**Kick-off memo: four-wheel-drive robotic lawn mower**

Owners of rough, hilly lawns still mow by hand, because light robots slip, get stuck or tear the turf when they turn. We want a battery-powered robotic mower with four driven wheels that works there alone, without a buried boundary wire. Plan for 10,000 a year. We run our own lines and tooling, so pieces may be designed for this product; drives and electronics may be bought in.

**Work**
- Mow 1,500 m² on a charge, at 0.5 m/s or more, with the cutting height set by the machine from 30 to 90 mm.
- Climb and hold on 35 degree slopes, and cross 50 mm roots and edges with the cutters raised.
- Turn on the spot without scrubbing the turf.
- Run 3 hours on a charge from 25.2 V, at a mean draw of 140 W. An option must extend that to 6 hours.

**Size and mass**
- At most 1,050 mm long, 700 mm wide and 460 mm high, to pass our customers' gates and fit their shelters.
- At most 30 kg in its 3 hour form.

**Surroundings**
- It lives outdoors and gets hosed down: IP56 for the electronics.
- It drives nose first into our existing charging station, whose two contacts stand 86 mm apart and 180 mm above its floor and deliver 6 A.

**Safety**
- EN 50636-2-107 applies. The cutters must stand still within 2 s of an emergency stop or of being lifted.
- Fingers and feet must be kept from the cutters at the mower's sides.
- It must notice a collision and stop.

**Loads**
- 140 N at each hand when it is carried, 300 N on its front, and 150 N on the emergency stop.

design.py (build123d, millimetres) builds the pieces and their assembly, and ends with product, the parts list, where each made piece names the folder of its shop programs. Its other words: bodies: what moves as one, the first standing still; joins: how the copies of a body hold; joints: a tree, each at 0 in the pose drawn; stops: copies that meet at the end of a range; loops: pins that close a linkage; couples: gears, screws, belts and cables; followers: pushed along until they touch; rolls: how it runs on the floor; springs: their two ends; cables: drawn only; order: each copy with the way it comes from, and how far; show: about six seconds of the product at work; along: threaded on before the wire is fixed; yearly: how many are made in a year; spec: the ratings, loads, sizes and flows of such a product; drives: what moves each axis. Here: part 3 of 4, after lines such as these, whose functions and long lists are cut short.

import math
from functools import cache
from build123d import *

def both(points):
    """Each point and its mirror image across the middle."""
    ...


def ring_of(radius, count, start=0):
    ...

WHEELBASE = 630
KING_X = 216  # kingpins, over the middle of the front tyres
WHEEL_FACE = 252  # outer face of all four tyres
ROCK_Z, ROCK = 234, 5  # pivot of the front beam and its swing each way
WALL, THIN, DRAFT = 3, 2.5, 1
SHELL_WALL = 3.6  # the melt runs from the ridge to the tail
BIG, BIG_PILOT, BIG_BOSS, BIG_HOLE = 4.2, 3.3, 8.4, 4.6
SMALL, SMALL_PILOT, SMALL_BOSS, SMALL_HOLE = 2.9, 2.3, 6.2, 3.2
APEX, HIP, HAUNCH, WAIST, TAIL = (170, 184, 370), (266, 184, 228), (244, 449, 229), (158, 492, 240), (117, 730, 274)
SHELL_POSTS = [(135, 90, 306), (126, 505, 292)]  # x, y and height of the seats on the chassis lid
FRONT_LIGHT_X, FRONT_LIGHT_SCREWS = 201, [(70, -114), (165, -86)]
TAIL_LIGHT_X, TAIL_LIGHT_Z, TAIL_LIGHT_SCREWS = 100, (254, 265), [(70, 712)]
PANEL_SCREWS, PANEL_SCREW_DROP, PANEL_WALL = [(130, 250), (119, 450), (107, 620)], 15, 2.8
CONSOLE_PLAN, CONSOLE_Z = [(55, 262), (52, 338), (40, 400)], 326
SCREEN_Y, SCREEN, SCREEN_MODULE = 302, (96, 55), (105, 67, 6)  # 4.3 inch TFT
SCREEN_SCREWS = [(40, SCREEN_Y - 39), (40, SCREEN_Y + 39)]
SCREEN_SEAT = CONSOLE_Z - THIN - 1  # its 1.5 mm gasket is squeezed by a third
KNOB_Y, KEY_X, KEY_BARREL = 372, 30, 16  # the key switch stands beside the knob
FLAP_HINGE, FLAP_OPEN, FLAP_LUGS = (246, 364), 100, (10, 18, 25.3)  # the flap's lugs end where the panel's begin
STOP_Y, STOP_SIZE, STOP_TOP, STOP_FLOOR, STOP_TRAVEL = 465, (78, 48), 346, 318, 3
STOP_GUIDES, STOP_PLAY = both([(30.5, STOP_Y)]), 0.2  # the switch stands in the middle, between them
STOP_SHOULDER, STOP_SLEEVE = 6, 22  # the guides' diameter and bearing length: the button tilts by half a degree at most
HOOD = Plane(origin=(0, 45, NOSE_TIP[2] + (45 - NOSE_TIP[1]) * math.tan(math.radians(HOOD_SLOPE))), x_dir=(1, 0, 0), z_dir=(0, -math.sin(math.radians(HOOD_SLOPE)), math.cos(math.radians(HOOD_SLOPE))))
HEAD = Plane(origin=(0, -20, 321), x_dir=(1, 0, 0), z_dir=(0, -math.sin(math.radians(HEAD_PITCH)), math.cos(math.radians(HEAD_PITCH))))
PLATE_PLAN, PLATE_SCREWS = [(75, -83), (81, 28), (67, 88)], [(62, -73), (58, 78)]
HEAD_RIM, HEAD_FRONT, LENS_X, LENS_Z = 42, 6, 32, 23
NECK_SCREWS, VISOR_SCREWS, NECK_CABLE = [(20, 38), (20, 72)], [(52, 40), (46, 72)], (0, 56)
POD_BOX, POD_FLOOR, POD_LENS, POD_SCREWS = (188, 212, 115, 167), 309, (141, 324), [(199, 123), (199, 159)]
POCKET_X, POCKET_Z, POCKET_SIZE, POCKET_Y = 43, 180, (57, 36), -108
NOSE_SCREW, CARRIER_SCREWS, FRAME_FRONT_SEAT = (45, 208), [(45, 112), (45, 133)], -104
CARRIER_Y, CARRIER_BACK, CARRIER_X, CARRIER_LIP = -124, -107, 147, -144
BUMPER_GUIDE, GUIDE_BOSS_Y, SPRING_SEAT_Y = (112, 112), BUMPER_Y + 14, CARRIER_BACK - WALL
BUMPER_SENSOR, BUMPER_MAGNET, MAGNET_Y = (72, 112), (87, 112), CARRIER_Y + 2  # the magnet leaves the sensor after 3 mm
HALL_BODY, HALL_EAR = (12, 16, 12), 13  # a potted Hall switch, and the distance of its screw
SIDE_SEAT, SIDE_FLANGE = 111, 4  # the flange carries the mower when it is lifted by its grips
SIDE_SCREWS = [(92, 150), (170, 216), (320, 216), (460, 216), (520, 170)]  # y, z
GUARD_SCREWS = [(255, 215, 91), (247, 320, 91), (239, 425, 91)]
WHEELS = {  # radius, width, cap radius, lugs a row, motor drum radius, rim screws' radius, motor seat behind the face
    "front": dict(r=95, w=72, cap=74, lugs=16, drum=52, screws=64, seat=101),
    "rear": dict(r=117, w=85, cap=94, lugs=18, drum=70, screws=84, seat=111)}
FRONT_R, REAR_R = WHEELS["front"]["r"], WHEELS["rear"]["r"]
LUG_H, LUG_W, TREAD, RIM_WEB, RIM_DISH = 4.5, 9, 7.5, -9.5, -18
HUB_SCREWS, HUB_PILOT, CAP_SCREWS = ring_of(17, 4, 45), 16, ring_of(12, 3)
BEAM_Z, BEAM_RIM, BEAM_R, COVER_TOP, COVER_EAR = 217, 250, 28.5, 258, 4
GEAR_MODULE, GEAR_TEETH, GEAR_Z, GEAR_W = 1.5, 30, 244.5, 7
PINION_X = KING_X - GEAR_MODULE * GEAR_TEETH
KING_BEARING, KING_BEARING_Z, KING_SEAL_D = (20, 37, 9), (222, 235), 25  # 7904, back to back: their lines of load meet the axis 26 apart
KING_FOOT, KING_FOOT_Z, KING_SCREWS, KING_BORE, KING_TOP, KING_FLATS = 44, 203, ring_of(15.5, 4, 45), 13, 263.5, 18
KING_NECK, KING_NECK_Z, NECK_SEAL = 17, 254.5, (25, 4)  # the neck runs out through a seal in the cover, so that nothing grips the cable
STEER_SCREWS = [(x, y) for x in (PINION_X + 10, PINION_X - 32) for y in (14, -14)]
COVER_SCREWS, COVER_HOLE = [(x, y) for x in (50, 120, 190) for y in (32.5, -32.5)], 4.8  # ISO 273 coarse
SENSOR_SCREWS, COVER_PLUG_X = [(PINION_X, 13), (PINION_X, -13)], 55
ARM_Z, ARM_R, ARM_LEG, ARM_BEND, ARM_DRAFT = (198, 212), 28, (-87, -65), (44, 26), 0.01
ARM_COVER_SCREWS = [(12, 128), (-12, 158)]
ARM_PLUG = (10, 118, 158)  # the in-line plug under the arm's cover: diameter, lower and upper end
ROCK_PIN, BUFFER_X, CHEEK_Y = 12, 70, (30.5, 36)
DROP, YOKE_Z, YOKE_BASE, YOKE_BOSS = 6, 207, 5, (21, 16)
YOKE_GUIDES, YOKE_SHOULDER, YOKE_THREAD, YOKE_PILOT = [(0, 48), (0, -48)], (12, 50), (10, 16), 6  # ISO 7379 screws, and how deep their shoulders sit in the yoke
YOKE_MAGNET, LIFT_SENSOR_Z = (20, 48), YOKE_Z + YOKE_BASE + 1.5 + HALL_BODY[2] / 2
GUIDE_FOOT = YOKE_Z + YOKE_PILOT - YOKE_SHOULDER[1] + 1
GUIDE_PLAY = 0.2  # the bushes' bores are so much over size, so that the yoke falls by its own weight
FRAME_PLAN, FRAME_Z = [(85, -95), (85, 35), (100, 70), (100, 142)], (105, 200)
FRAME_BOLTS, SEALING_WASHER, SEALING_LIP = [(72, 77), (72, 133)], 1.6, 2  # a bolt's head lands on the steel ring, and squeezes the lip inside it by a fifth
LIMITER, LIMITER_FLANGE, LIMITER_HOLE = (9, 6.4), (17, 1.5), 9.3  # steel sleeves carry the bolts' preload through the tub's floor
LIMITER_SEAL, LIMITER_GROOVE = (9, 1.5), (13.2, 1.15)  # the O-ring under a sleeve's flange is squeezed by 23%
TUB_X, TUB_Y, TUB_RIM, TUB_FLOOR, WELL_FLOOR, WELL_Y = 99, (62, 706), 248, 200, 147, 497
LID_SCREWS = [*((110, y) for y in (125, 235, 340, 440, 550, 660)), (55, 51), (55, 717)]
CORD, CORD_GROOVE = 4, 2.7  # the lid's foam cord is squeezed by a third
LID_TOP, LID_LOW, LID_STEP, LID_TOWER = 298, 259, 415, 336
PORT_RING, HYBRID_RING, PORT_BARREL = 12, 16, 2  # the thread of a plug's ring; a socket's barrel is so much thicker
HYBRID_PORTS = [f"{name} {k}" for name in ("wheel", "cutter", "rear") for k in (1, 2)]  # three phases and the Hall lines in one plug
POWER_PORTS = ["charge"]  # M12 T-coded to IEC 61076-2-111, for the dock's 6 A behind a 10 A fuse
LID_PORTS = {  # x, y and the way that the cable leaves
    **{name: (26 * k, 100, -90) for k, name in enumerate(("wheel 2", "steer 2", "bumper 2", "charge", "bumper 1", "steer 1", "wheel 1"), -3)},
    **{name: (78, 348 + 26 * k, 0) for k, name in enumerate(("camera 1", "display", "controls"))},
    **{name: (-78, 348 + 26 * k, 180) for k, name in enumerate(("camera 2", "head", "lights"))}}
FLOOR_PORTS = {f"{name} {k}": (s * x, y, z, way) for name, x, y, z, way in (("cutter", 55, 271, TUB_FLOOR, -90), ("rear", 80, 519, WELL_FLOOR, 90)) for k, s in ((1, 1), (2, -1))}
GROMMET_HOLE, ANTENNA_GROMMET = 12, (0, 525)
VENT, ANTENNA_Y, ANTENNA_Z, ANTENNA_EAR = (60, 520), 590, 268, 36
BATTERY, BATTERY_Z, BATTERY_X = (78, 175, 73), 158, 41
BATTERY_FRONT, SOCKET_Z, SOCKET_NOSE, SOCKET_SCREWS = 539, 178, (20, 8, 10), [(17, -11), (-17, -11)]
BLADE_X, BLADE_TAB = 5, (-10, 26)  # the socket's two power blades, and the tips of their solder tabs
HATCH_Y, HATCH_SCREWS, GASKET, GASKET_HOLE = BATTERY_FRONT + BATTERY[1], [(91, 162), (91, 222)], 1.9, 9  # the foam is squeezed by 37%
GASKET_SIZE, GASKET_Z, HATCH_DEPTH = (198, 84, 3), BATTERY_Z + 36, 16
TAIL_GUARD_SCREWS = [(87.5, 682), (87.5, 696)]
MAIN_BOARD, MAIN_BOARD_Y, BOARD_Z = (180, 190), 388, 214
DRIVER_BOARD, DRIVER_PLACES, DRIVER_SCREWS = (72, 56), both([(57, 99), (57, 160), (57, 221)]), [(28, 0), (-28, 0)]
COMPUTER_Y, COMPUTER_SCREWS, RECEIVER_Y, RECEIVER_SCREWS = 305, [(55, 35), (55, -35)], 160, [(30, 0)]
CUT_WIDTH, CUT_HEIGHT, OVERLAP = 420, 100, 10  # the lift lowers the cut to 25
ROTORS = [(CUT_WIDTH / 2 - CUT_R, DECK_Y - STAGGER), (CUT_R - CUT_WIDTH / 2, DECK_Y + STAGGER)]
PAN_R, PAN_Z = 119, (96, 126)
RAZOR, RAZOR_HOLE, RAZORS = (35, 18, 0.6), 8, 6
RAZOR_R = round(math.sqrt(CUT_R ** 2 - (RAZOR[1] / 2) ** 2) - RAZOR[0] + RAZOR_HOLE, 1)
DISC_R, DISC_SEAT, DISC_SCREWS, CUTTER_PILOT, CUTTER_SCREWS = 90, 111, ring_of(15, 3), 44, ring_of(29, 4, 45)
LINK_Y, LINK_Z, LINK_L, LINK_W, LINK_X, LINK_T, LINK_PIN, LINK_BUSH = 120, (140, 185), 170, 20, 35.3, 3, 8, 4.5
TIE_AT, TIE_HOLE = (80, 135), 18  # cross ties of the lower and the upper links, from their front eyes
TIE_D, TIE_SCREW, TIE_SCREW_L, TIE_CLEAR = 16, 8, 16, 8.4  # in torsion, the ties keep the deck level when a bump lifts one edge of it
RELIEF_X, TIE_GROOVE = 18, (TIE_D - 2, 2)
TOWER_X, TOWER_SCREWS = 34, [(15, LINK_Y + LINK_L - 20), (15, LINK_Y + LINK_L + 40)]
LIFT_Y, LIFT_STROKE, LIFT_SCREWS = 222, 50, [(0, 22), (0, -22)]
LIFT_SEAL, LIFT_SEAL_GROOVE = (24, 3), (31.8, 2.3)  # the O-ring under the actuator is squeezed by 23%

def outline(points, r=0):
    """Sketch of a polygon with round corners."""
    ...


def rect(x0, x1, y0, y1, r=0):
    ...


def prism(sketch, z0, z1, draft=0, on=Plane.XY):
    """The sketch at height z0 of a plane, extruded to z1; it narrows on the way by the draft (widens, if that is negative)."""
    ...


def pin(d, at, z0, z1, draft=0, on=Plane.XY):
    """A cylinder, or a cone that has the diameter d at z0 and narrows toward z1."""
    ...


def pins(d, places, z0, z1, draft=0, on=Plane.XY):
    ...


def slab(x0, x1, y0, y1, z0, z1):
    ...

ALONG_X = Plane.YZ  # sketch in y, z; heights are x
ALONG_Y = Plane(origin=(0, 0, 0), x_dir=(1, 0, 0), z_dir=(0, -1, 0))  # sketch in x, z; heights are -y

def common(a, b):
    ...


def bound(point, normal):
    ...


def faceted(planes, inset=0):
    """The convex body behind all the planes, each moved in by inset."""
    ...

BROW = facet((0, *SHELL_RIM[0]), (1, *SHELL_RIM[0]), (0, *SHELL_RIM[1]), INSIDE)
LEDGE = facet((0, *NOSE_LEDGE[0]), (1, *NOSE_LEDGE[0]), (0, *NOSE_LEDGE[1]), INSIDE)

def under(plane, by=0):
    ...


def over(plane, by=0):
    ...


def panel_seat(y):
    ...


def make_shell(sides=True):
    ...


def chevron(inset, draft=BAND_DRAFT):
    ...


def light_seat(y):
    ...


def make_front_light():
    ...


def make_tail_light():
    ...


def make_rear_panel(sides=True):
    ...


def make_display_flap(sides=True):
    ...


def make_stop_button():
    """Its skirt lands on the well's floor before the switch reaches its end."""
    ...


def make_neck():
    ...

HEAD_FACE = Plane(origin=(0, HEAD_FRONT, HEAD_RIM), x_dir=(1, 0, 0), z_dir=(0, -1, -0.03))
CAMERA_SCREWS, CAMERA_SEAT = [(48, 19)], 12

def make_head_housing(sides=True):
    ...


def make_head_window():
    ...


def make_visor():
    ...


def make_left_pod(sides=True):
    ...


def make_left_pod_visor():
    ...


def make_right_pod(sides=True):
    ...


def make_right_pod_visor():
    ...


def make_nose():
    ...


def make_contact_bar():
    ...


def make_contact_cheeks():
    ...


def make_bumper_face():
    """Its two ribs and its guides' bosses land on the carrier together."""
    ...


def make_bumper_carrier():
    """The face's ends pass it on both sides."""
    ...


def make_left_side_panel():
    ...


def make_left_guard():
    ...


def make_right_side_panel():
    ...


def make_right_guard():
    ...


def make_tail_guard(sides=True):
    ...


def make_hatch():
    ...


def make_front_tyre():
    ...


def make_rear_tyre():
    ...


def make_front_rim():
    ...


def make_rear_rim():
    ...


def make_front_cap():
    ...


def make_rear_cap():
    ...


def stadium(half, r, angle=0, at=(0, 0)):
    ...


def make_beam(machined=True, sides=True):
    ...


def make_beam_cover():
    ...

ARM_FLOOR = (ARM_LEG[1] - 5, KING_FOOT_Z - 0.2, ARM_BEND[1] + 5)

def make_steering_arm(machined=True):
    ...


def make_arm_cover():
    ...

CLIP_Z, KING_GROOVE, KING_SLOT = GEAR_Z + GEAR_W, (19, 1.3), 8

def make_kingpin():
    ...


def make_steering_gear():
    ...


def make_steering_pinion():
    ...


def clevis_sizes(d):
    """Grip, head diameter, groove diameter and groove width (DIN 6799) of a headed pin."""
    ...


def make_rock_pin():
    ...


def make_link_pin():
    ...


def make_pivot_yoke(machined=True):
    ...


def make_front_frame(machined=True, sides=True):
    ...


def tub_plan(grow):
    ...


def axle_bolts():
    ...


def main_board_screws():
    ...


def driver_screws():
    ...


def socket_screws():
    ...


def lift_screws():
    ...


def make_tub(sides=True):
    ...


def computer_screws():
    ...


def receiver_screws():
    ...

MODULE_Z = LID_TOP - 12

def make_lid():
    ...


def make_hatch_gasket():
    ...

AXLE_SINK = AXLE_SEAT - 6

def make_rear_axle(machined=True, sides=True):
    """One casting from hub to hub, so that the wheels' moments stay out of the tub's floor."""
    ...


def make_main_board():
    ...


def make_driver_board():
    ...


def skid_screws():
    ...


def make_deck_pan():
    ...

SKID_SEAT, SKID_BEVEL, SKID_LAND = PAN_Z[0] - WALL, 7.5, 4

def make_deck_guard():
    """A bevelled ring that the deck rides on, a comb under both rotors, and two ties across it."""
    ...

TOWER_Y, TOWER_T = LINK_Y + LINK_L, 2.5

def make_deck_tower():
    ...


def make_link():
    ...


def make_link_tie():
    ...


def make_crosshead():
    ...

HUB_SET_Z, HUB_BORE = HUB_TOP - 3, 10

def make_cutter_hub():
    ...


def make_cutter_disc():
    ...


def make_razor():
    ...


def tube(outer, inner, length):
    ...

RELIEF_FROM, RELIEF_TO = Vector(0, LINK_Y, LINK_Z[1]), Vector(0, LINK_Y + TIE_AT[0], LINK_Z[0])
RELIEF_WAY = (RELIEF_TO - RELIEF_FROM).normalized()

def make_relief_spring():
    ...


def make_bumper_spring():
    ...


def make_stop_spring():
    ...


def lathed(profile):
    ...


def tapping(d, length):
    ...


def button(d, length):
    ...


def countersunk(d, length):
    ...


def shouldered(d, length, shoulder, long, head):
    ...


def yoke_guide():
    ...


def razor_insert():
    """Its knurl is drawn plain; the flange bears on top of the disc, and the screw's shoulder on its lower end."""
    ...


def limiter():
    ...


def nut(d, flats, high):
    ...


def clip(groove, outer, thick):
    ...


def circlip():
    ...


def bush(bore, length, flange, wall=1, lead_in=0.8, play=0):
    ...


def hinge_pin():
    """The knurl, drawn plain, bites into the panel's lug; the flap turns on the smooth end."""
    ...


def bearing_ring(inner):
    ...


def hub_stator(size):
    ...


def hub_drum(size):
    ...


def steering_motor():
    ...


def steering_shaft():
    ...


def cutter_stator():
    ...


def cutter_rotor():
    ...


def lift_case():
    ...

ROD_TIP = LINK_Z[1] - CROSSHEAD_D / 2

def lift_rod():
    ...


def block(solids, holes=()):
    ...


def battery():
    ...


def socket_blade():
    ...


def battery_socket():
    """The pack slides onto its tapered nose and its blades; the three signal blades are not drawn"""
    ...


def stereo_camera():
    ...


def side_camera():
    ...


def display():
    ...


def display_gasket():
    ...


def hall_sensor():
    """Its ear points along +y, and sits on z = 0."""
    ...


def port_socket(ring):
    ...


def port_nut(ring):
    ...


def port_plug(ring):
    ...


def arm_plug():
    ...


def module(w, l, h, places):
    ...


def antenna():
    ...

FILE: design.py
def front_led_tape():
    band = [over(LEDGE, 2), under(BROW, 4), bound((195, 0, 0), (1, 0, 0)), bound((-195, 0, 0), (-1, 0, 0))]
    return block([common(chevron(0.5 + THIN), faceted(band))], [chevron(2 + THIN)])


def tail_led_tape():
    return block([prism(rect(-92, 92, 600, TAIL[1] - THIN), TAIL_LIGHT_Z[0], TAIL_LIGHT_Z[1] - 3.5, DRAFT)], [slab(-100, 100, 590, TAIL[1] - THIN - 1.5, 240, 270)])


def seal_cord():
    """Round cord, drawn square and at its free height"""
    z = TUB_RIM - CORD_GROOVE
    return block([prism(tub_plan(CORD + 0.1), z, z + CORD)], [prism(tub_plan(0.1), z, z + CORD)])


def beam_tape():
    return block([prism(stadium(KING_X, BEAM_R), BEAM_RIM, BEAM_RIM + 2)], [prism(stadium(KING_X, BEAM_R - THIN), BEAM_RIM, BEAM_RIM + 2)])


def o_ring(bore, cord):
    with BuildPart() as ring:
        Torus((bore + cord) / 2, cord / 2)
    return ring.part


def grommet(d, wall=WALL):
    """A lip buttons it into its wall. Its skin is pierced for its cable and grips it; drawn open"""
    return block([pin(d + 4, (0, 0), 0, 3), pin(d, (0, 0), 0, -wall), pin(d + 1.4, (0, 0), -wall, -wall - 0.8)], [pin(7, (0, 0), -wall - 0.8, 3)])


# ======== Catalogue units on the rear panel ========
SWITCH_BARREL = 19  # barrel thread, major diameter
SWITCH_HEAD = 22  # head diameter
SWITCH_HEAD_H = 2  # head height
SWITCH_BUTTON = 14.5  # button diameter
SWITCH_RAISE = 3  # how far the button stands above the head
SWITCH_TRAVEL = 3  # button travel; both contacts have opened after 1.2
SWITCH_THREAD_L = 16  # threaded length behind the panel's front
SWITCH_DEPTH = 30  # depth behind the panel's front, to the potted lead
SWITCH_NUT = 22  # nut across flats
SWITCH_PANEL = 2  # panel thickness for which the nut is drawn

def make_switch_body():
    with BuildPart() as body:
        with Locations((0, 0, SWITCH_HEAD_H / 2)):
            Cylinder(SWITCH_HEAD / 2, SWITCH_HEAD_H)
        chamfer(body.edges().sort_by(Axis.Z)[-1], 0.8)
        with Locations((0, 0, -SWITCH_THREAD_L / 2)):
            Cylinder(SWITCH_BARREL / 2, SWITCH_THREAD_L)
        with Locations((0, 0, -SWITCH_DEPTH / 2)):
            Cylinder(SWITCH_BARREL / 2 - 1, SWITCH_DEPTH)  # plastic switch block
        with Locations((0, 0, SWITCH_HEAD_H - 2.6 - SWITCH_TRAVEL)):
            Cylinder(SWITCH_BUTTON / 2 + 0.1, 9, align=(Align.CENTER, Align.CENTER, Align.MIN), mode=Mode.SUBTRACT)
    return body.part


def make_switch_button():
    with BuildPart() as button:
        with Locations((0, 0, SWITCH_HEAD_H - 2.5)):
            Cylinder(SWITCH_BUTTON / 2, 2.5 + SWITCH_RAISE, align=(Align.CENTER, Align.CENTER, Align.MIN))
        fillet(button.edges().sort_by(Axis.Z)[-1], 0.25)
    return button.part


def make_switch_nut():
    with BuildPart() as nut:
        with BuildSketch(Plane.XY.offset(-SWITCH_PANEL)):
            RegularPolygon(SWITCH_NUT / 2, 6, major_radius=False)
            Circle(SWITCH_BARREL / 2 + 0.04, mode=Mode.SUBTRACT)
        extrude(amount=-3)
    return nut.part


ENCODER_W = 15  # width of the potted cup
ENCODER_H = 10  # its depth behind the panel
ENCODER_BUSH = 7  # bush's thread, 0.75 pitch
ENCODER_BUSH_L = 7  # bush's length
ENCODER_SHAFT = 6  # shaft's diameter
ENCODER_SHAFT_L = 20  # shaft's end above the seat
ENCODER_FLAT = 4.5  # shaft across its flat
ENCODER_FLAT_L = 10  # flat's length


def make_encoder_body():
    down = (Align.CENTER, Align.CENTER, Align.MAX)
    with BuildPart() as body:
        Box(ENCODER_W, ENCODER_W, ENCODER_H, align=down)
        fillet(body.edges().filter_by(Axis.Z), 2)
        Cylinder(ENCODER_BUSH / 2, ENCODER_BUSH_L, align=(Align.CENTER, Align.CENTER, Align.MIN))
        chamfer(body.edges().group_by(Axis.Z)[-1], 0.4)
        with Locations((0, 0, -3)):
            Cylinder(2.55, ENCODER_BUSH_L + 3, align=(Align.CENTER, Align.CENTER, Align.MIN), mode=Mode.SUBTRACT)
    return body.part


def make_encoder_shaft():
    up, shoulder = (Align.CENTER, Align.CENTER, Align.MIN), ENCODER_BUSH_L + 0.55
    with BuildPart() as shaft:
        with Locations((0, 0, -2.4)):
            Cylinder(2.5, shoulder + 3, align=up)  # the neck that runs in the bush
        with Locations((0, 0, shoulder)):
            Cylinder(ENCODER_SHAFT / 2, ENCODER_SHAFT_L - shoulder, align=up)
        chamfer(shaft.edges().group_by(Axis.Z)[-1], 0.5)
        with Locations((0, ENCODER_FLAT - ENCODER_SHAFT / 2, ENCODER_SHAFT_L - ENCODER_FLAT_L)):
            Box(ENCODER_SHAFT, ENCODER_SHAFT, ENCODER_FLAT_L, align=(Align.CENTER, Align.MIN, Align.MIN), mode=Mode.SUBTRACT)
    return shaft.part


KEY_DEPTH = 16  # the key switch's depth behind the panel's front
KEY_BOW = (16, 3, 14)  # the key's grip: width, thickness, height


def key_switch():
    r = KEY_BARREL / 2
    return lathed([(0, -KEY_DEPTH), (r - 1, -KEY_DEPTH), (r - 1, -10), (r, -10), (r, 0), (r + 1.5, 0), (r + 1.5, 1.4), (r + 0.9, 2), (4.05, 2), (4.05, -4.05), (5.05, -4.05), (5.05, -6.05), (0, -6.05)])


def key():
    """The key in its lock's barrel, at ON."""
    w, t, h = KEY_BOW
    return block([pin(10, (0, 0), -6, -4.1), pin(8, (0, 0), -4.1, 2.5), prism(rect(-w / 2, w / 2, 2.4, 2.4 + h, 4), -t / 2, t / 2, 0, ALONG_X)])


KNOB_D = 30  # diameter
KNOB_H = 18  # height
KNOB_SHAFT = 6  # shaft diameter
KNOB_DEPTH = 15  # how far the shaft enters, from the underside
KNOB_NUT = 16  # diameter of the hollow that covers the shaft's nut
KNOB_NUT_H = 3  # depth of that hollow
KNOB_SCREW = 4  # set screw's thread diameter
KNOB_KEY = 2  # hexagon key for the set screw
KNOB_SCREW_Z = 6.5  # height of the set screw over the underside
KNOB_TEETH = 72  # grooves of the knurl


def make_knob():
    low = Align.CENTER, Align.CENTER, Align.MIN
    with BuildPart() as knob:
        Cylinder(KNOB_D / 2, KNOB_H, align=low)
        chamfer(knob.edges().group_by(Axis.Z)[-1], 0.6)
        with BuildSketch(Plane.XY.offset(1.5)):
            with PolarLocations(KNOB_D / 2, KNOB_TEETH, 180 / KNOB_TEETH):
                Rectangle(0.5, 0.5, rotation=45)
        extrude(amount=KNOB_H - 4, mode=Mode.SUBTRACT)  # fine straight knurl
        Cylinder(KNOB_NUT / 2, KNOB_NUT_H, align=low, mode=Mode.SUBTRACT)
        Cylinder(KNOB_SHAFT / 2 + 0.03, KNOB_DEPTH, align=low, mode=Mode.SUBTRACT)
        with Locations(Location((0, 0, KNOB_SCREW_Z), (90, 0, 0))):
            Cylinder(KNOB_SCREW / 2, KNOB_D, align=low, mode=Mode.SUBTRACT)
        with Locations((0, KNOB_D / 2, KNOB_H)):
            Box(0.8, 0.6 * KNOB_D, 0.6, mode=Mode.SUBTRACT)  # engraved mark
    return knob.part


def make_knob_screw():
    low = Align.CENTER, Align.CENTER, Align.MIN
    length = min(KNOB_D / 2 - 0.3 - KNOB_SHAFT / 2, 5)
    with BuildPart() as screw:
        with Locations(Location((0, -KNOB_SHAFT / 2, KNOB_SCREW_Z), (90, 0, 0))):
            Cylinder(KNOB_SCREW / 2, length, align=low)
        with BuildSketch(Plane((0, -KNOB_SHAFT / 2 - length, KNOB_SCREW_Z), z_dir=(0, 1, 0))):
            RegularPolygon(KNOB_KEY / 2, 6, major_radius=False)
        extrude(amount=0.5 * length, mode=Mode.SUBTRACT)
    return screw.part


# ======== Where the copies stand ========
UP, DOWN, LEFT, RIGHT, AHEAD, BACK = (0, 0, 1), (0, 0, -1), (1, 0, 0), (-1, 0, 0), (0, -1, 0), (0, 1, 0)
HERE, TURN = Pos(), Rot(0, 0, 180)


def facing(point, way):
    """The place at point whose z looks along way: for a screw, the way its head looks."""
    return Plane(origin=point, z_dir=way).location


def row(places, z, way=UP, on=Plane.XY):
    return [on.location * facing((*p, z), way) for p in places]


def within(frames, places):
    return [frame * place for frame in frames for place in places]


CORNERS = [Pos(KING_X, 0, 0), Pos(-KING_X, 0, 0) * TURN]
PINIONS = [Pos(PINION_X, 0, 0), Pos(-PINION_X, 0, 0) * TURN]
FRONT = [side_ * Pos(WHEEL_FACE, 0, FRONT_R) * Rot(0, 90, 0) for side_ in (HERE, TURN)]
REAR = [Pos(0, WHEELBASE, 0) * side_ * Pos(WHEEL_FACE, 0, REAR_R) * Rot(0, 90, 0) for side_ in (HERE, TURN)]
SPINDLES = [Pos(x, y, 0) for x, y in ROTORS]
RAZOR_PLACES = within(SPINDLES, [Rot(0, 0, 360 / RAZORS * k) * Pos(RAZOR_R, 0, CUT_HEIGHT) for k in range(RAZORS)])
LINK_PLACES = [Plane(origin=(x, LINK_Y, z), x_dir=BACK, z_dir=LEFT).location for z in LINK_Z for x in (LINK_X, -LINK_X - LINK_T)]
TIE_PLACES = [facing((0, LINK_Y + at, z), LEFT) for at, z in zip(TIE_AT, LINK_Z)]
PIN_PLACES = [facing((-LINK_X - LINK_BUSH - 0.3, y, z), LEFT) for y in (LINK_Y, TOWER_Y) for z in LINK_Z]
ROCK_PLACE = facing((0, -CHEEK_Y[1] - 0.3, ROCK_Z), BACK)
KNOB_PLACE, KEY_PLACE, SWITCH_PLACE = Pos(0, KNOB_Y, CONSOLE_Z - THIN), Pos(KEY_X, KNOB_Y, CONSOLE_Z), Pos(0, STOP_Y, STOP_FLOOR)
KNOB_SEAT = KNOB_PLACE * TURN * Pos(0, 0, ENCODER_SHAFT_L + 0.5 - KNOB_DEPTH)
CONTACTS = both([(POCKET_X, POCKET_Y, POCKET_Z)])
FLOOR_SEATS = row(axle_bolts(), WELL_FLOOR + WALL) + row(both(FRAME_BOLTS), TUB_FLOOR + WALL)
BOLT_SEATS = within(FLOOR_SEATS, [Pos(0, 0, LIMITER_FLANGE[1])])
SIDES = (1, -1)
PORTS = {**{name: Pos(x, y, LID_TOP) * Rot(0, 0, way) for name, (x, y, way) in LID_PORTS.items()},
         **{name: Pos(x, y, z) * Rot(0, 0, way) * Rot(180, 0, 0) for name, (x, y, z, way) in FLOOR_PORTS.items()}}
PLAIN_PORTS = [name for name in PORTS if name not in HYBRID_PORTS + POWER_PORTS]
PLAIN_PLACES, HYBRID_PLACES, POWER_PLACES = ([PORTS[name] for name in names] for names in (PLAIN_PORTS, HYBRID_PORTS, POWER_PORTS))
PORT_NUT = Pos(0, 0, -WALL - 3)
BUMPER_SENSORS = [Plane(origin=(x, CARRIER_Y + WALL, z), x_dir=(0, 0, -math.copysign(1, x)), z_dir=BACK).location for x, z in both([BUMPER_SENSOR])]
LIFT_SENSORS = [Pos(x, y, LIFT_SENSOR_Z) * Rot(0, 0, -math.copysign(90, x)) for x, y in both([YOKE_MAGNET])]
HALL_SCREW = Pos(0, HALL_EAR, 2)
ARM_PLUG_X = ARM_FLOOR[0] - ARM_PLUG[0] / 2


def rim_screws(size):
    return row(ring_of(WHEELS[size]["screws"], 6), -WHEELS[size]["w"], DOWN)


if __name__ == "__main__":
    big13, big16, small6, small9 = tapping(BIG, 13), tapping(BIG, 16), tapping(SMALL, 6.5), tapping(SMALL, 9.5)
    bolt, m4, m5 = button(6, 16), button(4, 10), button(5, 14)
    copies = lambda part, places: [place * part for place in places]
    assembly = Compound(children=[
        HERE * make_tub(),  # Tub-1
        HERE * make_lid(),  # Lid-1
        HERE * seal_cord(),  # Seal cord-1
        *copies(big13, row(both(LID_SCREWS), TUB_RIM + WALL)),  # Lid screw
        *copies(port_socket(PORT_RING), PLAIN_PLACES),  # Panel socket
        *copies(port_nut(PORT_RING), within(PLAIN_PLACES, [PORT_NUT])),  # Socket nut
        *copies(port_plug(PORT_RING), PLAIN_PLACES),  # Cable plug
        *copies(port_socket(HYBRID_RING), HYBRID_PLACES),  # Hybrid socket
        *copies(port_nut(HYBRID_RING), within(HYBRID_PLACES, [PORT_NUT])),  # Hybrid socket nut
        *copies(port_plug(HYBRID_RING), HYBRID_PLACES),  # Hybrid cable plug
        *copies(port_socket(PORT_RING), POWER_PLACES),  # Power socket
        *copies(port_nut(PORT_RING), within(POWER_PLACES, [PORT_NUT])),  # Power socket nut
        *copies(port_plug(PORT_RING), POWER_PLACES),  # Power cable plug
        Pos(*ANTENNA_GROMMET, LID_LOW) * grommet(GROMMET_HOLE),  # Grommet-1
        *copies(grommet(GROMMET_HOLE, THIN), row(both([(COVER_PLUG_X, 0)]), COVER_TOP)),  # Cover grommet
        Pos(*VENT, LID_LOW) * lathed([(0, -9), (6, -9), (6, 0), (8.5, 0), (8.5, 5), (7, 6), (0, 6)]),  # Vent-1
        Pos(*VENT, LID_LOW - WALL - 4) * nut(12, 15, 4),  # Vent nut-1
        Pos(0, ANTENNA_Y, ANTENNA_Z) * antenna(),  # Antenna-1
        *copies(small9, row(both([(ANTENNA_EAR, ANTENNA_Y)]), ANTENNA_Z + 2)),  # Antenna screw
        Pos(0, COMPUTER_Y, MODULE_Z) * module(120, 80, 22, both(COMPUTER_SCREWS)),  # Vision computer-1
        Pos(0, RECEIVER_Y, MODULE_Z) * module(70, 40, 10, both(RECEIVER_SCREWS)),  # Receiver-1
        *copies(small9, row(computer_screws() + receiver_screws(), MODULE_Z - 1.6, DOWN)),  # Module screw
        Pos(0, MAIN_BOARD_Y, BOARD_Z) * make_main_board(),  # Main board-1
        *copies(make_driver_board(), [Pos(x, y, BOARD_Z) for x, y in DRIVER_PLACES]),  # Driver board
        *copies(small9, row(main_board_screws() + driver_screws(), BOARD_Z + 1.6)),  # Board screw
        *copies(battery_socket(), [Pos(s * BATTERY_X, BATTERY_FRONT, SOCKET_Z) for s in SIDES]),  # Battery socket
        *copies(socket_blade(), [Pos(s * BATTERY_X + t * BLADE_X, BATTERY_FRONT, SOCKET_Z) for s in SIDES for t in SIDES]),  # Socket blade
        *copies(small9, row(socket_screws(), SOCKET_Z + 2)),  # Socket screw
        Pos(BATTERY_X, HATCH_Y, BATTERY_Z) * battery(),  # Battery-1
        Pos(0, HATCH_Y + GASKET, GASKET_Z) * Rot(90, 0, 0) * make_hatch_gasket(),  # Hatch gasket-1
        HERE * make_hatch(),  # Hatch-1
        *copies(big13, row(both(HATCH_SCREWS), -HATCH_Y - GASKET - WALL, DOWN, ALONG_Y)),  # Hatch screw
        HERE * make_tail_guard(),  # Tail guard-1
        *copies(big13, row(both(TAIL_GUARD_SCREWS), WELL_FLOOR - WALL, DOWN)),  # Tail guard screw
        Pos(0, WHEELBASE, 0) * make_rear_axle(),  # Rear axle-1
        *copies(o_ring(*LIMITER_SEAL), within(FLOOR_SEATS, [Pos(0, 0, LIMITER_SEAL[1] / 2 - LIMITER_GROOVE[1])])),  # Limiter seal
        *copies(limiter(), FLOOR_SEATS),  # Limiter
        *copies(tube(14.2, 9, SEALING_WASHER), BOLT_SEATS),  # Sealing washer
        *copies(tube(9, 6.1, SEALING_LIP), within(BOLT_SEATS, [Pos(0, 0, (SEALING_WASHER - SEALING_LIP) / 2)])),  # Sealing lip
        *copies(bolt, row(axle_bolts(), WELL_FLOOR + WALL + LIMITER_FLANGE[1] + SEALING_WASHER)),  # Axle bolt
        *copies(hub_stator("rear"), REAR),  # Rear motor axle
        *copies(hub_drum("rear"), REAR),  # Rear motor drum
        *copies(countersunk(5, 16), within(REAR, row(HUB_SCREWS, AXLE_SINK - WHEEL_FACE, DOWN))),  # Rear motor screw
        *copies(make_rear_rim(), REAR),  # Rear rim
        *copies(make_rear_tyre(), REAR),  # Rear tyre
        *copies(make_rear_cap(), REAR),  # Rear cap
        *copies(big16, within(FRONT, rim_screws("front")) + within(REAR, rim_screws("rear"))),  # Rim screw
        *copies(small9, within(FRONT + REAR, row(CAP_SCREWS, RIM_DISH - WALL, DOWN))),  # Cap screw
        HERE * make_front_frame(),  # Front frame-1
        *copies(bolt, row(both(FRAME_BOLTS), TUB_FLOOR + WALL + LIMITER_FLANGE[1] + SEALING_WASHER)),  # Frame bolt
        *copies(lathed([(0, -WALL - 3), (2.4, -WALL - 3), (3.7, -WALL), (3, -WALL), (3, 0), (8, 0), (8, 10.5), (0, 10.5)]), row(both([(BUFFER_X, 0)]), FRAME_Z[1])),  # Buffer
        *copies(bush(YOKE_SHOULDER[0], 9, 20, play=GUIDE_PLAY), row(YOKE_GUIDES, FRAME_Z[1]) + row(YOKE_GUIDES, GUIDE_FOOT, DOWN)),  # Guide bush
        HERE * make_pivot_yoke(),  # Pivot yoke-1
        *copies(yoke_guide(), row(YOKE_GUIDES, GUIDE_FOOT - 1, DOWN)),  # Yoke guide
        *copies(hall_sensor(), LIFT_SENSORS),  # Lift sensor
        *copies(small9, within(LIFT_SENSORS, [HALL_SCREW])),  # Lift sensor screw
        ROCK_PLACE * make_rock_pin(),  # Rock pin-1
        ROCK_PLACE * Pos(0, 0, clevis_sizes(ROCK_PIN)[0]) * clip(10, 20, 1.2),  # Rock pin clip-1
        HERE * make_beam(),  # Beam-1
        *copies(bush(ROCK_PIN, 9, 20), [facing((0, s * (BEAM_R + 0.5), ROCK_Z), (0, s, 0)) for s in SIDES]),  # Beam bush
        HERE * make_beam_cover(),  # Beam cover-1
        HERE * beam_tape(),  # Beam tape-1
        *copies(m4, row(both(COVER_SCREWS), BEAM_RIM + COVER_EAR)),  # Beam cover screw
        *copies(bearing_ring(False), within(CORNERS, [Pos(0, 0, z) for z in KING_BEARING_Z])),  # Bearing outer ring
        *copies(bearing_ring(True), within(CORNERS, [Pos(0, 0, z) for z in KING_BEARING_Z])),  # Bearing inner ring
        *copies(tube(KING_BEARING[1], KING_SEAL_D, 4), within(CORNERS, [Pos(0, 0, BEAM_Z)])),  # Kingpin seal
        *copies(tube(24, 20.1, KING_BEARING_Z[1] - KING_BEARING_Z[0] - KING_BEARING[2]), within(CORNERS, [Pos(0, 0, KING_BEARING_Z[0] + KING_BEARING[2])])),  # Bearing spacer
        *copies(make_kingpin(), CORNERS),  # Kingpin
        *copies(bush(KING_BORE - 2, 8, KING_NECK - 1.5), within(CORNERS, [Pos(0, 0, KING_TOP)])),  # Cable bush
        *copies(tube(NECK_SEAL[0], KING_NECK, NECK_SEAL[1]), within(CORNERS, [Pos(0, 0, COVER_TOP)])),  # Neck seal
        *copies(tube(24, 20.1, 0.5), within(CORNERS, [Pos(0, 0, GEAR_Z - 0.5)])),  # Shim
        *copies(make_steering_gear(), within(CORNERS, [Pos(0, 0, GEAR_Z)])),  # Steering gear
        *copies(circlip(), within(CORNERS, [Pos(0, 0, CLIP_Z)])),  # Circlip
        *copies(steering_motor(), PINIONS),  # Steering motor
        *copies(steering_shaft(), PINIONS),  # Steering motor shaft
        *copies(m4, row(both(STEER_SCREWS), BEAM_Z, DOWN)),  # Steering motor screw
        *copies(make_steering_pinion(), within(PINIONS, [Pos(0, 0, GEAR_Z) * Rot(0, 0, 180 / GEAR_TEETH)])),  # Steering pinion
        *copies(block([pin(6, (0, 0), 0, 3)]), within(PINIONS, [Pos(0, 0, CLIP_Z)]) + [facing((x, MAGNET_Y - 3, z), BACK) for x, z in both([BUMPER_MAGNET])] + row(both([YOKE_MAGNET]), YOKE_Z + YOKE_BASE - 3)),  # Magnet
        *copies(block([slab(-7, 7, -17, 17, 0, 1.5), slab(-7, 7, -8, 8, 1.5, 6)], pins(2.5, [(0, y) for _, y in SENSOR_SCREWS], 0, 2)), within(PINIONS, [Pos(0, 0, COVER_TOP)])),  # Angle sensor
        *copies(tapping(2.2, 6.5), row(both(SENSOR_SCREWS), COVER_TOP + 1.5)),  # Angle sensor screw
        *copies(make_steering_arm(), CORNERS),  # Steering arm
        *copies(m5, within(CORNERS, [facing((x, y, ARM_Z[0] + (x - 4) * ARM_DRAFT), DOWN) for x, y in KING_SCREWS])),  # Kingpin screw
        *copies(arm_plug(), within(CORNERS, [Pos(ARM_PLUG_X, 0, 0)])),  # Wheel plug
        *copies(make_arm_cover(), CORNERS),  # Arm cover
        *copies(small9, within(CORNERS, row(ARM_COVER_SCREWS, ARM_LEG[0], DOWN, ALONG_X))),  # Arm cover screw
        *copies(hub_stator("front"), FRONT),  # Front motor axle
        *copies(hub_drum("front"), FRONT),  # Front motor drum
        *copies(m5, within(FRONT, row(HUB_SCREWS, KING_X + ARM_FLOOR[0] - WHEEL_FACE, DOWN))),  # Front motor screw
        *copies(make_front_rim(), FRONT),  # Front rim
        *copies(make_front_tyre(), FRONT),  # Front tyre
        *copies(make_front_cap(), FRONT),  # Front cap
        HERE * make_nose(),  # Nose-1
        *copies(big16, row(both([NOSE_SCREW]), 91.5, DOWN, ALONG_Y)),  # Nose screw
        *copies(make_contact_cheeks(), [Pos(p) * TURN for p in CONTACTS]),  # Contact cheeks
        *copies(tube(6, 4.3, THIN), [facing(p, BACK) for p in CONTACTS]),  # Contact sleeve
        *copies(make_contact_bar(), [Pos(p) * Pos(0, -6, 0) for p in CONTACTS]),  # Contact bar
        *copies(block([pin(9, (0, 0), 0, 0.8), slab(-2.5, 2.5, 0, 14, 0, 0.8)], [pin(4.3, (0, 0), 0, 1)]), [Pos(p) * Pos(0, THIN + 0.8, 0) * Rot(90, 0, 0) for p in CONTACTS]),  # Ring terminal
        *copies(m4, [Pos(p) * facing((0, THIN + 0.8, 0), BACK) for p in CONTACTS]),  # Contact screw
        HERE * make_bumper_carrier(),  # Bumper carrier-1
        *copies(big16, row(both(CARRIER_SCREWS[:1]), WALL - FRAME_FRONT_SEAT, UP, ALONG_Y) + row(both(CARRIER_SCREWS[1:]), WALL + THIN - FRAME_FRONT_SEAT, UP, ALONG_Y)),  # Carrier screw
        HERE * make_bumper_face(),  # Bumper face-1
        *copies(make_bumper_spring(), row(both([BUMPER_GUIDE]), -SPRING_SEAT_Y, UP, ALONG_Y)),  # Bumper spring
        *copies(shouldered(5, 10, 8, CARRIER_BACK - GUIDE_BOSS_Y, 15), row(both([BUMPER_GUIDE]), -CARRIER_BACK, DOWN, ALONG_Y)),  # Bumper guide
        *copies(hall_sensor(), BUMPER_SENSORS),  # Bumper sensor
        *copies(small9, within(BUMPER_SENSORS, [HALL_SCREW])),  # Bumper sensor screw
        HERE * make_deck_pan(),  # Deck pan-1
        HERE * make_deck_guard(),  # Deck guard-1
        *copies(razor_insert(), row(skid_screws(), PAN_Z[0])),  # Deck guard insert
        *copies(m4, row(skid_screws(), SKID_SEAT, DOWN)),  # Deck guard screw
        Pos(0, TOWER_Y, PAN_Z[1]) * make_deck_tower(),  # Deck tower-1
        *copies(big13, row(both(TOWER_SCREWS), PAN_Z[1] + TOWER_T)),  # Tower screw
        *copies(cutter_stator(), SPINDLES),  # Cutter motor
        *copies(cutter_rotor(), SPINDLES),  # Cutter motor shaft
        *copies(m4, within(SPINDLES, row(CUTTER_SCREWS, PAN_Z[1] - WALL, DOWN))),  # Cutter motor screw
        *copies(make_cutter_hub(), SPINDLES),  # Cutter hub
        *copies(block([pin(4, (0, 0), -6, 0)], [prism(outline(ring_of(1.15, 6)), -2.3, 0)]), within(SPINDLES, [facing((-10.5, 0, HUB_SET_Z), RIGHT)])),  # Hub set screw
        *copies(tube(15, 5.3, 1.2), within(SPINDLES, [Pos(0, 0, DISC_SEAT - WALL - 1.2)])),  # Hub washer
        *copies(button(5, 12), within(SPINDLES, [facing((0, 0, DISC_SEAT - WALL - 1.2), DOWN)])),  # Hub screw
        *copies(make_cutter_disc(), SPINDLES),  # Cutter disc
        *copies(button(4, 8), within(SPINDLES, row(DISC_SCREWS, DISC_SEAT - WALL, DOWN))),  # Disc screw
        *copies(razor_insert(), within(RAZOR_PLACES, [Pos(0, 0, 1)])),  # Razor insert
        *copies(make_razor(), RAZOR_PLACES),  # Razor
        *copies(shouldered(4, 8, 5, 1, 10), within(RAZOR_PLACES, [facing((0, 0, 0), DOWN)])),  # Razor screw
        *copies(make_link(), LINK_PLACES),  # Link
        *copies(bush(LINK_PIN, LINK_BUSH + 1, 15), [facing((s * LINK_X, y, z), (-s, 0, 0)) for z in LINK_Z for s in SIDES for y in (LINK_Y, TOWER_Y)]),  # Link bush
        *copies(make_link_tie(), TIE_PLACES),  # Link tie
        *copies(button(TIE_SCREW, TIE_SCREW_L), within(TIE_PLACES, [facing((0, 0, s * (LINK_X + LINK_T)), (0, 0, s)) for s in SIDES])),  # Tie screw
        *copies(make_link_pin(), PIN_PLACES),  # Link pin
        *copies(clip(7, 14, 0.9), within(PIN_PLACES, [Pos(0, 0, clevis_sizes(LINK_PIN)[0])])),  # Link pin clip
        *copies(make_relief_spring(), [facing(RELIEF_FROM + RELIEF_WAY * LINK_PIN / 2 + Vector(s * RELIEF_X, 0, 0), RELIEF_WAY) for s in SIDES]),  # Relief spring
        Pos(0, LIFT_Y, TUB_FLOOR + WALL + 10 - LIFT_SEAL_GROOVE[1] + LIFT_SEAL[1] / 2) * o_ring(*LIFT_SEAL),  # Lift seal-1
        Pos(0, LIFT_Y, 0) * lift_case(),  # Lift actuator-1
        Pos(0, LIFT_Y, 0) * lift_rod(),  # Lift rod-1
        *copies(big13, row(lift_screws(), TUB_FLOOR + WALL + 13)),  # Lift screw
        Plane(origin=(0, LIFT_Y, LINK_Z[1]), x_dir=BACK, z_dir=LEFT).location * make_crosshead(),  # Crosshead-1
        Pos(0, LIFT_Y, ROD_TIP - 1.2) * tube(15, 5.3, 1.2),  # Rod washer-1
        facing((0, LIFT_Y, ROD_TIP - 1.2), DOWN) * button(5, 12),  # Rod screw-1
        HERE * make_shell(),  # Shell-1
        *copies(big16, [facing((x, y, z - WALL), DOWN) for x, y, z in both(SHELL_POSTS)]),  # Shell screw
        HERE * make_front_light(),  # Front light-1
        HERE * front_led_tape(),  # Front LED tape-1
        HERE * make_tail_light(),  # Tail light-1
        HERE * tail_led_tape(),  # Tail LED tape-1
        *copies(small9, [facing((x, y, light_seat(y)), DOWN) for x, y in both(FRONT_LIGHT_SCREWS)] + row(both(TAIL_LIGHT_SCREWS), TAIL_LIGHT_Z[1] - THIN, DOWN)),  # Light screw
        HERE * make_rear_panel(),  # Rear panel-1
        *copies(small9, [facing((x, y, panel_seat(y) - THIN), DOWN) for x, y in both(PANEL_SCREWS)]),  # Panel screw
        Pos(0, SCREEN_Y, SCREEN_SEAT) * display(),  # Display-1
        Pos(0, SCREEN_Y, SCREEN_SEAT) * display_gasket(),  # Display gasket-1
        *copies(small6, row(both(SCREEN_SCREWS), SCREEN_SEAT - SCREEN_MODULE[2], DOWN)),  # Display screw
        KNOB_PLACE * make_encoder_body(),  # Encoder-1
        KNOB_PLACE * make_encoder_shaft(),  # Encoder shaft-1
        KNOB_PLACE * Pos(0, 0, THIN) * nut(7, 10, 2),  # Encoder nut-1
        KNOB_SEAT * make_knob(),  # Knob-1
        KNOB_SEAT * Pos(0, ENCODER_SHAFT - ENCODER_FLAT, 0) * make_knob_screw(),  # Knob screw-1
        KEY_PLACE * key_switch(),  # Key switch-1
        KEY_PLACE * key(),  # Key-1
        KEY_PLACE * Pos(0, 0, -THIN - 3) * Rot(0, 0, 30) * nut(KEY_BARREL, 19, 3),  # Key switch nut-1
        HERE * make_display_flap(),  # Display flap-1
        *copies(hinge_pin(), [facing((s * FLAP_LUGS[2], *FLAP_HINGE), (s, 0, 0)) for s in SIDES]),  # Flap pin
        SWITCH_PLACE * make_switch_body(),  # Stop switch-1
        SWITCH_PLACE * make_switch_button(),  # Stop plunger-1
        SWITCH_PLACE * Pos(0, 0, SWITCH_PANEL - THIN) * make_switch_nut(),  # Stop switch nut-1
        *copies(make_stop_spring(), row(STOP_GUIDES, STOP_FLOOR)),  # Stop spring
        *copies(shouldered(3, 8, STOP_SHOULDER, STOP_SLEEVE + STOP_TRAVEL, 10), row(STOP_GUIDES, STOP_FLOOR - STOP_SLEEVE, DOWN)),  # Stop guide
        Pos(0, STOP_Y, 0) * make_stop_button(),  # Stop button-1
        HOOD.location * make_neck(),  # Neck-1

        row([NECK_CABLE], -WALL, DOWN, HEAD)[0] * grommet(14),  # Neck grommet-1
        *copies(countersunk(4, 16), row(both(PLATE_SCREWS), WALL, UP, HOOD)),  # Plate screw
        *copies(nut(4, 7, 5), row(both(PLATE_SCREWS), -SHELL_WALL - 0.8, DOWN, HOOD)),  # Plate nut
        *copies(tube(9, 4.3, 0.8), row(both(PLATE_SCREWS), -SHELL_WALL, DOWN, HOOD)),  # Plate washer
        HEAD.location * make_head_housing(),  # Head housing-1
        *copies(big16, row(both(NECK_SCREWS), -WALL, DOWN, HEAD)),  # Neck screw
        HEAD.location * stereo_camera(),  # Stereo camera-1
        *copies(small9, row(both(CAMERA_SCREWS), CAMERA_SEAT + 2, UP, HEAD)),  # Camera screw
        HEAD.location * HEAD_FACE.location * make_head_window(),  # Head window-1
        HEAD.location * make_visor(),  # Visor-1
        *copies(small9, row(both(VISOR_SCREWS), HEAD_RIM - 5, DOWN, HEAD)),  # Visor screw
        HERE * make_left_pod(),  # Left pod-1
        HERE * make_right_pod(),  # Right pod-1
        HERE * make_left_pod_visor(),  # Left pod visor-1
        HERE * make_right_pod_visor(),  # Right pod visor-1
        *copies(side_camera(), [Pos(s * POD_BOX[1], *POD_LENS) * turn for s, turn in zip(SIDES, (HERE, TURN))]),  # Side camera
        *copies(big16, row(both(POD_SCREWS), POD_FLOOR - WALL, DOWN)),  # Pod screw
        HERE * make_left_side_panel(),  # Left side panel-1
        HERE * make_right_side_panel(),  # Right side panel-1
        *copies(big16, [facing((s * (SIDE_SEAT + SIDE_FLANGE), y, z), (s, 0, 0)) for s in SIDES for y, z in SIDE_SCREWS]),  # Side panel screw
        HERE * make_left_guard(),  # Left guard-1
        HERE * make_right_guard(),  # Right guard-1
        *copies(big13, [facing((s * (x + 3.5), y, z), (-s, 0, 0)) for s in SIDES for x, y, z in GUARD_SCREWS]),  # Guard screw
    ])


# ======== The product ========
def nos(name, *numbers):
    return [f"{name}-{k}" for k in numbers]


def run(name, count, lot=0):
    """The names of count copies; lot picks the second, third ... count of them."""
    return nos(name, *range(lot * count + 1, (lot + 1) * count + 1))


def made(name, material, finish, **more):
    return {name: {"folder": name.lower().replace(" ", "_"), "material": material, "finish": finish, **more}}


def unit(title, material, finish, grams, threads=()):
    return {"bought": title, "material": material, "finish": finish, "grams": grams, **({"threads": list(threads)} if threads else {})}


def tapped(d, pitch, places, z0, z1, male=False):
    return [{"male": male, "d": d, "pitch": pitch, "from": [x, y, z0], "to": [x, y, z1]} for x, y in places]


def socket_threads(ring):
    return tapped(ring + PORT_BARREL, 1, [(0, 0)], 0, -9, True) + tapped(ring, 1, [(0, 0)], 2, 10, True)


def standard(title, *names, finish="stainless steel"):
    return {name: {"bought": title, "finish": finish} for name in names}


SILVER, BLACK, GREY, CAST = "#a9afb6 paint", "#1d1d1f plastic", "#55585c plastic", "aluminium A380"
FRONT_MOTOR = "geared brushless hub motor 24 V 50 W, 30:1, 6 N m, Hall sensors, spring brake, sealed bearings, IP67"
REAR_MOTOR = "geared brushless hub motor 24 V 90 W, 36:1, 9 N m, Hall sensors, spring brake, sealed bearings, IP67"
STEER_MOTOR = "worm gear motor 24 V 25 W 15 rpm, 5 N m, 58 x 40, shaft 8 mm"
CUTTER_MOTOR = "brushless motor 24 V 250 W 5000 rpm, 72 x 52, shaft 10 mm, Hall sensors, sealed bearings, shaft seal, IP67"
ACTUATOR = "electric linear actuator 24 V 15 W, 250 N, 3 mm/s, stroke 50, self-locking, end switches, position potentiometer, stepped rod end, IP66"
BEARING = "angular contact ball bearing 7904-2RS, 25 degrees, 20 x 37 x 9"
ENCODER = "sealed rotary encoder, 20 detents, shaft 20, push switch, with panel seal and potted lead, IP67"
KEY_SWITCH = "key switch 16 mm, off and on, key comes out at off, 30 V 5 A, with panel seal and potted lead, IP67"
PORT = "sealed circular panel socket, keyed, for a 14 mm hole, with its seal, nut and leads, IP67"
HYBRID_PORT = "sealed circular panel socket, keyed, three 16 A and seven signal contacts, for an 18 mm hole, with its seal, nut and leads, IP67"
POWER_PORT = "sealed circular panel socket, M12 T-coded, four 12 A contacts, for a 14 mm hole, with its seal, nut and leads, IP67"
SOCKET, BONDED_SEAL = "blind-mate battery connector 40 A, two power and three signal blades with their lead, flange mount", "bonded seal 6.1 x 14.2 x 1.6, stainless ring with an EPDM lip"
SWITCH, KNOB = "sealed panel push button 19 mm, momentary, two opening contacts 5 A, with panel seal and potted lead, IP67", "control knob with set screw, 30 x 18, 6 mm shaft, aluminium"
KNOB_THREAD = {"d": 4, "pitch": 0.7, "from": [0, -3, KNOB_SCREW_Z], "to": [0, -8, KNOB_SCREW_Z]}

PIECES = {
    **made("Shell", "ASA", SILVER), **made("Rear panel", "ASA", GREY), **made("Display flap", "ASA", "#45484c plastic"),
    **made("Stop button", "ASA", "#c4262c plastic"),
    **made("Front light", "PC", "#ffffff plastic"), **made("Tail light", "PC", "#e8282c plastic"),
    **made("Neck", CAST, SILVER), **made("Head housing", "ASA", GREY), **made("Head window", "PC", "#15150f plastic"), **made("Visor", "ASA", SILVER),
    **made("Left pod", "ASA", BLACK), **made("Right pod", "ASA", BLACK), **made("Left pod visor", "ASA", SILVER), **made("Right pod visor", "ASA", SILVER),
    **made("Nose", "ASA", BLACK), **made("Contact bar", "brass C360", "nickel"), **made("Contact cheeks", "brass C260", "nickel"),
    **made("Bumper face", "ASA", SILVER), **made("Bumper carrier", "ASA", BLACK), **made("Bumper spring", "stainless steel 304", "stainless steel"),
    **made("Left side panel", "PP-GF30", "#2a2a2c plastic"), **made("Right side panel", "PP-GF30", "#2a2a2c plastic"), **made("Left guard", "PP", BLACK), **made("Right guard", "PP", BLACK),
    **made("Tail guard", "PP", "#2a2a2c plastic"), **made("Hatch", "PP-GF30", BLACK), **made("Hatch gasket", "foam", "black foam"),
    **made("Tub", "PP-GF30", BLACK), **made("Lid", "PP-GF30", BLACK), **made("Front frame", CAST, "black paint"), **made("Rear axle", CAST, "black paint"),
    **made("Front tyre", "rubber NR", "black rubber"), **made("Rear tyre", "rubber NR", "black rubber"), **made("Front rim", "PP-GF30", BLACK), **made("Rear rim", "PP-GF30", BLACK),
    **made("Front cap", "ASA", "#262628 plastic"), **made("Rear cap", "ASA", "#262628 plastic"),
    **made("Pivot yoke", CAST, "aluminium"), **made("Deck guard", "PP-GF30", BLACK),
    **made("Beam", CAST, "aluminium"), **made("Beam cover", "PA6-GF30", BLACK), **made("Rock pin", "stainless steel 304", "stainless steel"),
    **made("Kingpin", "free-cutting steel 11SMnPb30", "zinc steel"), **made("Steering gear", "sintered steel", "steel"), **made("Steering pinion", "sintered steel", "steel"),
    **made("Steering arm", CAST, "aluminium"), **made("Arm cover", "ASA", GREY),
    **made("Deck pan", "PP-GF30", BLACK), **made("Deck tower", "galvanised steel DX51D", "zinc steel"), **made("Link", "galvanised steel DX51D", "zinc steel"),
    **made("Link tie", "stainless steel 303", "stainless steel"), **made("Link pin", "stainless steel 304", "stainless steel"), **made("Relief spring", "stainless steel 304", "stainless steel"),
    **made("Crosshead", "stainless steel 303", "stainless steel"), **made("Cutter hub", "aluminium 6061-T6", "aluminium"), **made("Cutter disc", "PA6-GF30", BLACK), **made("Razor", "stainless steel 420", "stainless steel"),
    **made("Stop spring", "stainless steel 304", "stainless steel"), **made("Main board", "FR4", "green"), **made("Driver board", "FR4", "green"),
    "Front motor axle": unit(FRONT_MOTOR, "steel", "#2a2a2c paint", 920, tapped(5, 0.8, HUB_SCREWS, -WHEELS["front"]["seat"], 12 - WHEELS["front"]["seat"])),
    "Front motor drum": unit(FRONT_MOTOR, "aluminium", "#2a2a2c paint", 600),
    "Rear motor axle": unit(REAR_MOTOR, "steel", "#2a2a2c paint", 1200, tapped(5, 0.8, HUB_SCREWS, -WHEELS["rear"]["seat"], 12 - WHEELS["rear"]["seat"])),
    "Rear motor drum": unit(REAR_MOTOR, "aluminium", "#2a2a2c paint", 850),
    "Steering motor": unit(STEER_MOTOR, "zinc steel", "zinc steel", 340, tapped(4, 0.7, [(x - PINION_X, y) for x, y in STEER_SCREWS], BEAM_Z + 3.5, BEAM_Z + 11.5)),
    "Steering motor shaft": unit(STEER_MOTOR, "steel", "steel", 30),
    "Cutter motor": unit(CUTTER_MOTOR, "aluminium", "black paint", 480, tapped(4, 0.7, CUTTER_SCREWS, PAN_Z[1], PAN_Z[1] + 9)),
    "Cutter motor shaft": unit(CUTTER_MOTOR, "steel", "steel", 220, tapped(5, 0.8, [(0, 0)], DISC_SEAT - 2.5, DISC_SEAT + 9.5)),
    "Lift actuator": unit(ACTUATOR, "aluminium", "aluminium", 320), "Lift rod": unit(ACTUATOR, "stainless steel", "stainless steel", 100, tapped(5, 0.8, [(0, 0)], ROD_TIP, ROD_TIP + 14)),
    "Bearing outer ring": unit(BEARING, "steel", "steel", 24), "Bearing inner ring": unit(BEARING, "steel", "steel", 13),
    "Kingpin seal": unit("rotary shaft seal 25 x 37 x 4, NBR", "rubber NBR", "black rubber", 4),
    "Neck seal": unit("rotary shaft seal 17 x 25 x 4, NBR", "rubber NBR", "black rubber", 2),
    "Shim": unit("shim ring 20 x 24 x 0.5, picked to take up the end play", "steel", "steel", 0.5), "Circlip": unit("shaft circlip DIN 471 20 x 1.2, groove 19 x 1.3", "spring steel", "blackened steel", 1.3),
    "Beam bush": unit("flanged plain bush 12 x 14 x 9, flange 20, plastic", "acetal (POM)", GREY, 0.8),
    "Guide bush": unit("flanged plain bush 12.2 x 14 x 9, flange 20, plastic, loose fit on 12", "acetal (POM)", GREY, 0.7),
    "Yoke guide": unit("shoulder screw ISO 7379 12 x 50, M10", "stainless steel", "stainless steel", 70, tapped(YOKE_THREAD[0], 1.5, [(0, 0)], -YOKE_SHOULDER[1], -YOKE_SHOULDER[1] - YOKE_THREAD[1], True)),
    "Link bush": unit("flanged plain bush 8 x 10 x 5.5, flange 15, plastic", "acetal (POM)", GREY, 0.37),
    "Buffer": unit("push-in buffer 16 x 10.5, polyurethane 90 Shore A", "TPU", "black rubber", 3),
    "Battery": unit("lithium-ion battery pack 25.2 V 17.5 Ah, 7S5P, with protection board, charge gauge, fuse and thermistor", "ABS", "#24426e plastic", 2200),
    "Vision computer": unit("vision computer module 5 V 8 W on a heat spreader, with Wi-Fi and 4G", "aluminium", "black paint", 220),
    "Receiver": unit("RTK satellite receiver module with inertial unit, 5 V 1 W", "FR4", "green", 25),
    "Antenna": unit("multiband GNSS patch antenna, 60 mm, flange mount", "ABS", "white plastic", 70),
    "Stereo camera": unit("sealed stereo camera module IP67, 5 V 2 W, base 64 mm, M12 lenses", "aluminium", "#4a4c52 paint", 60),
    "Side camera": unit("sealed camera module 5 V 0.5 W, M12 lens", "ABS", "#3a3a40 plastic", 12),
    "Display": unit("4.3 inch colour TFT display module with sealed cover glass, 5 V 1 W", "glass", "black glass", 70),
    "Encoder": unit(ENCODER, "zinc steel", "zinc steel", 7, tapped(7, 0.75, [(0, 0)], 0.5, 7, True)), "Encoder shaft": unit(ENCODER, "aluminium", "aluminium", 1.4),
    "Encoder nut": unit("panel nut M7 x 0.75", "brass", "nickel", 0.8, tapped(7, 0.75, [(0, 0)], 0, 2)),
    "Knob": unit(KNOB, "aluminium", "black anodised aluminium", 30.8, [{"male": False, **KNOB_THREAD}]), "Knob screw": unit(KNOB, "steel", "blackened steel", 0.37, [{"male": True, **KNOB_THREAD}]),
    "Stop switch": unit(SWITCH, "stainless steel 304", "stainless steel", 21.6, tapped(19, 1, [(0, 0)], 0, -16, True)), "Stop plunger": unit(SWITCH, "stainless steel 304", "stainless steel", 3.6),
    "Stop switch nut": unit(SWITCH, "nickel brass", "nickel", 4.2, tapped(19, 1, [(0, 0)], -2, -5)),
    "Stop guide": unit("thread-forming shoulder screw 6 x 25, thread 3 x 8", "stainless steel", "stainless steel", 7, tapped(3, -1.3, [(0, 0)], -STOP_SLEEVE - STOP_TRAVEL, -STOP_SLEEVE - STOP_TRAVEL - 8, True)),
    "Key switch": unit(KEY_SWITCH, "stainless steel 304", "stainless steel", 16, tapped(KEY_BARREL, 1, [(0, 0)], 0, -10, True)), "Key": unit(KEY_SWITCH, "nickel brass", "nickel", 8),
    "Key switch nut": unit(KEY_SWITCH, "nickel brass", "nickel", 3, tapped(KEY_BARREL, 1, [(0, 0)], 0, 3)),
    "Angle sensor": unit("absolute magnetic angle sensor 5 V, 12 bit, 360 degrees, potted", "PA6", BLACK, 6), "Bumper sensor": unit("Hall switch 5 V, open collector, potted, flange mount, IP67", "PA6", BLACK, 4),
    "Lift sensor": unit("Hall switch 10 to 30 V, PNP 200 mA, on at 30 mT, potted, flange mount, IP67", "PA6", BLACK, 4),
    "Display gasket": unit("self-adhesive EPDM foam gasket for a 4.3 inch display, 1.5 thick", "foam", "black foam", 0.4),
    "Front LED tape": unit("self-adhesive LED tape, white, 24 V 4 W", "silicone", "white plastic", 10), "Tail LED tape": unit("self-adhesive LED tape, red, 24 V 1.5 W", "silicone", "white plastic", 4),
    "Seal cord": unit("silicone foam sealing cord 4 mm", "foam", "white foam", 12),
    "Panel socket": unit(PORT, "PA6", BLACK, 6, socket_threads(PORT_RING)), "Socket nut": unit(PORT, "PA6", BLACK, 0.4, tapped(PORT_RING + PORT_BARREL, 1, [(0, 0)], 0, 3)),
    "Cable plug": unit("angled circular cable plug, keyed, screw ring M12 x 1, moulded on its lead, IP67", "PA6", BLACK, 6, tapped(PORT_RING, 1, [(0, 0)], 3, 10)),
    "Hybrid socket": unit(HYBRID_PORT, "PA6", BLACK, 11, socket_threads(HYBRID_RING)), "Hybrid socket nut": unit(HYBRID_PORT, "PA6", BLACK, 0.5, tapped(HYBRID_RING + PORT_BARREL, 1, [(0, 0)], 0, 3)),
    "Hybrid cable plug": unit("angled circular cable plug, keyed, three 16 A and seven signal contacts, screw ring M16 x 1, moulded on its lead, IP67", "PA6", BLACK, 11, tapped(HYBRID_RING, 1, [(0, 0)], 3, 10)),
    "Power socket": unit(POWER_PORT, "PA6", BLACK, 6, socket_threads(PORT_RING)), "Power socket nut": unit(POWER_PORT, "PA6", BLACK, 0.4, tapped(PORT_RING + PORT_BARREL, 1, [(0, 0)], 0, 3)),
    "Power cable plug": unit("angled circular cable plug, T-coded, four 12 A contacts, screw ring M12 x 1, moulded on its lead, IP67", "PA6", BLACK, 6, tapped(PORT_RING, 1, [(0, 0)], 3, 10)),
    "Wheel plug": unit("in-line motor connector 10 mm, keyed, three power and seven signal contacts, plug and socket mated, IP67", "TPU", "black rubber", 5),
    "Grommet": unit("membrane grommet for a 12 mm hole, 3 mm panel, cables 3 to 7, IP67", "rubber EPDM", "black rubber", 1),
    "Limiter": unit("flanged compression limiter M6, 9 x 3, flange 17", "stainless steel", "stainless steel", 3), **standard("ORING 9x1.5", "Limiter seal", finish="black rubber"),
    "Vent": unit("screw-in membrane vent M12 x 1.5 with its sealing ring, IP67", "PA6", BLACK, 2, tapped(12, 1.5, [(0, 0)], 0, -9, True)),
    "Vent nut": unit("lock nut M12 x 1.5", "PA6", BLACK, 0.5, tapped(12, 1.5, [(0, 0)], 0, 4)), **standard("ORING 24x3", "Lift seal", finish="black rubber"),
    "Sealing washer": unit(BONDED_SEAL, "stainless steel", "stainless steel", 1.2), "Sealing lip": unit(BONDED_SEAL, "rubber EPDM", "black rubber", 0.08),
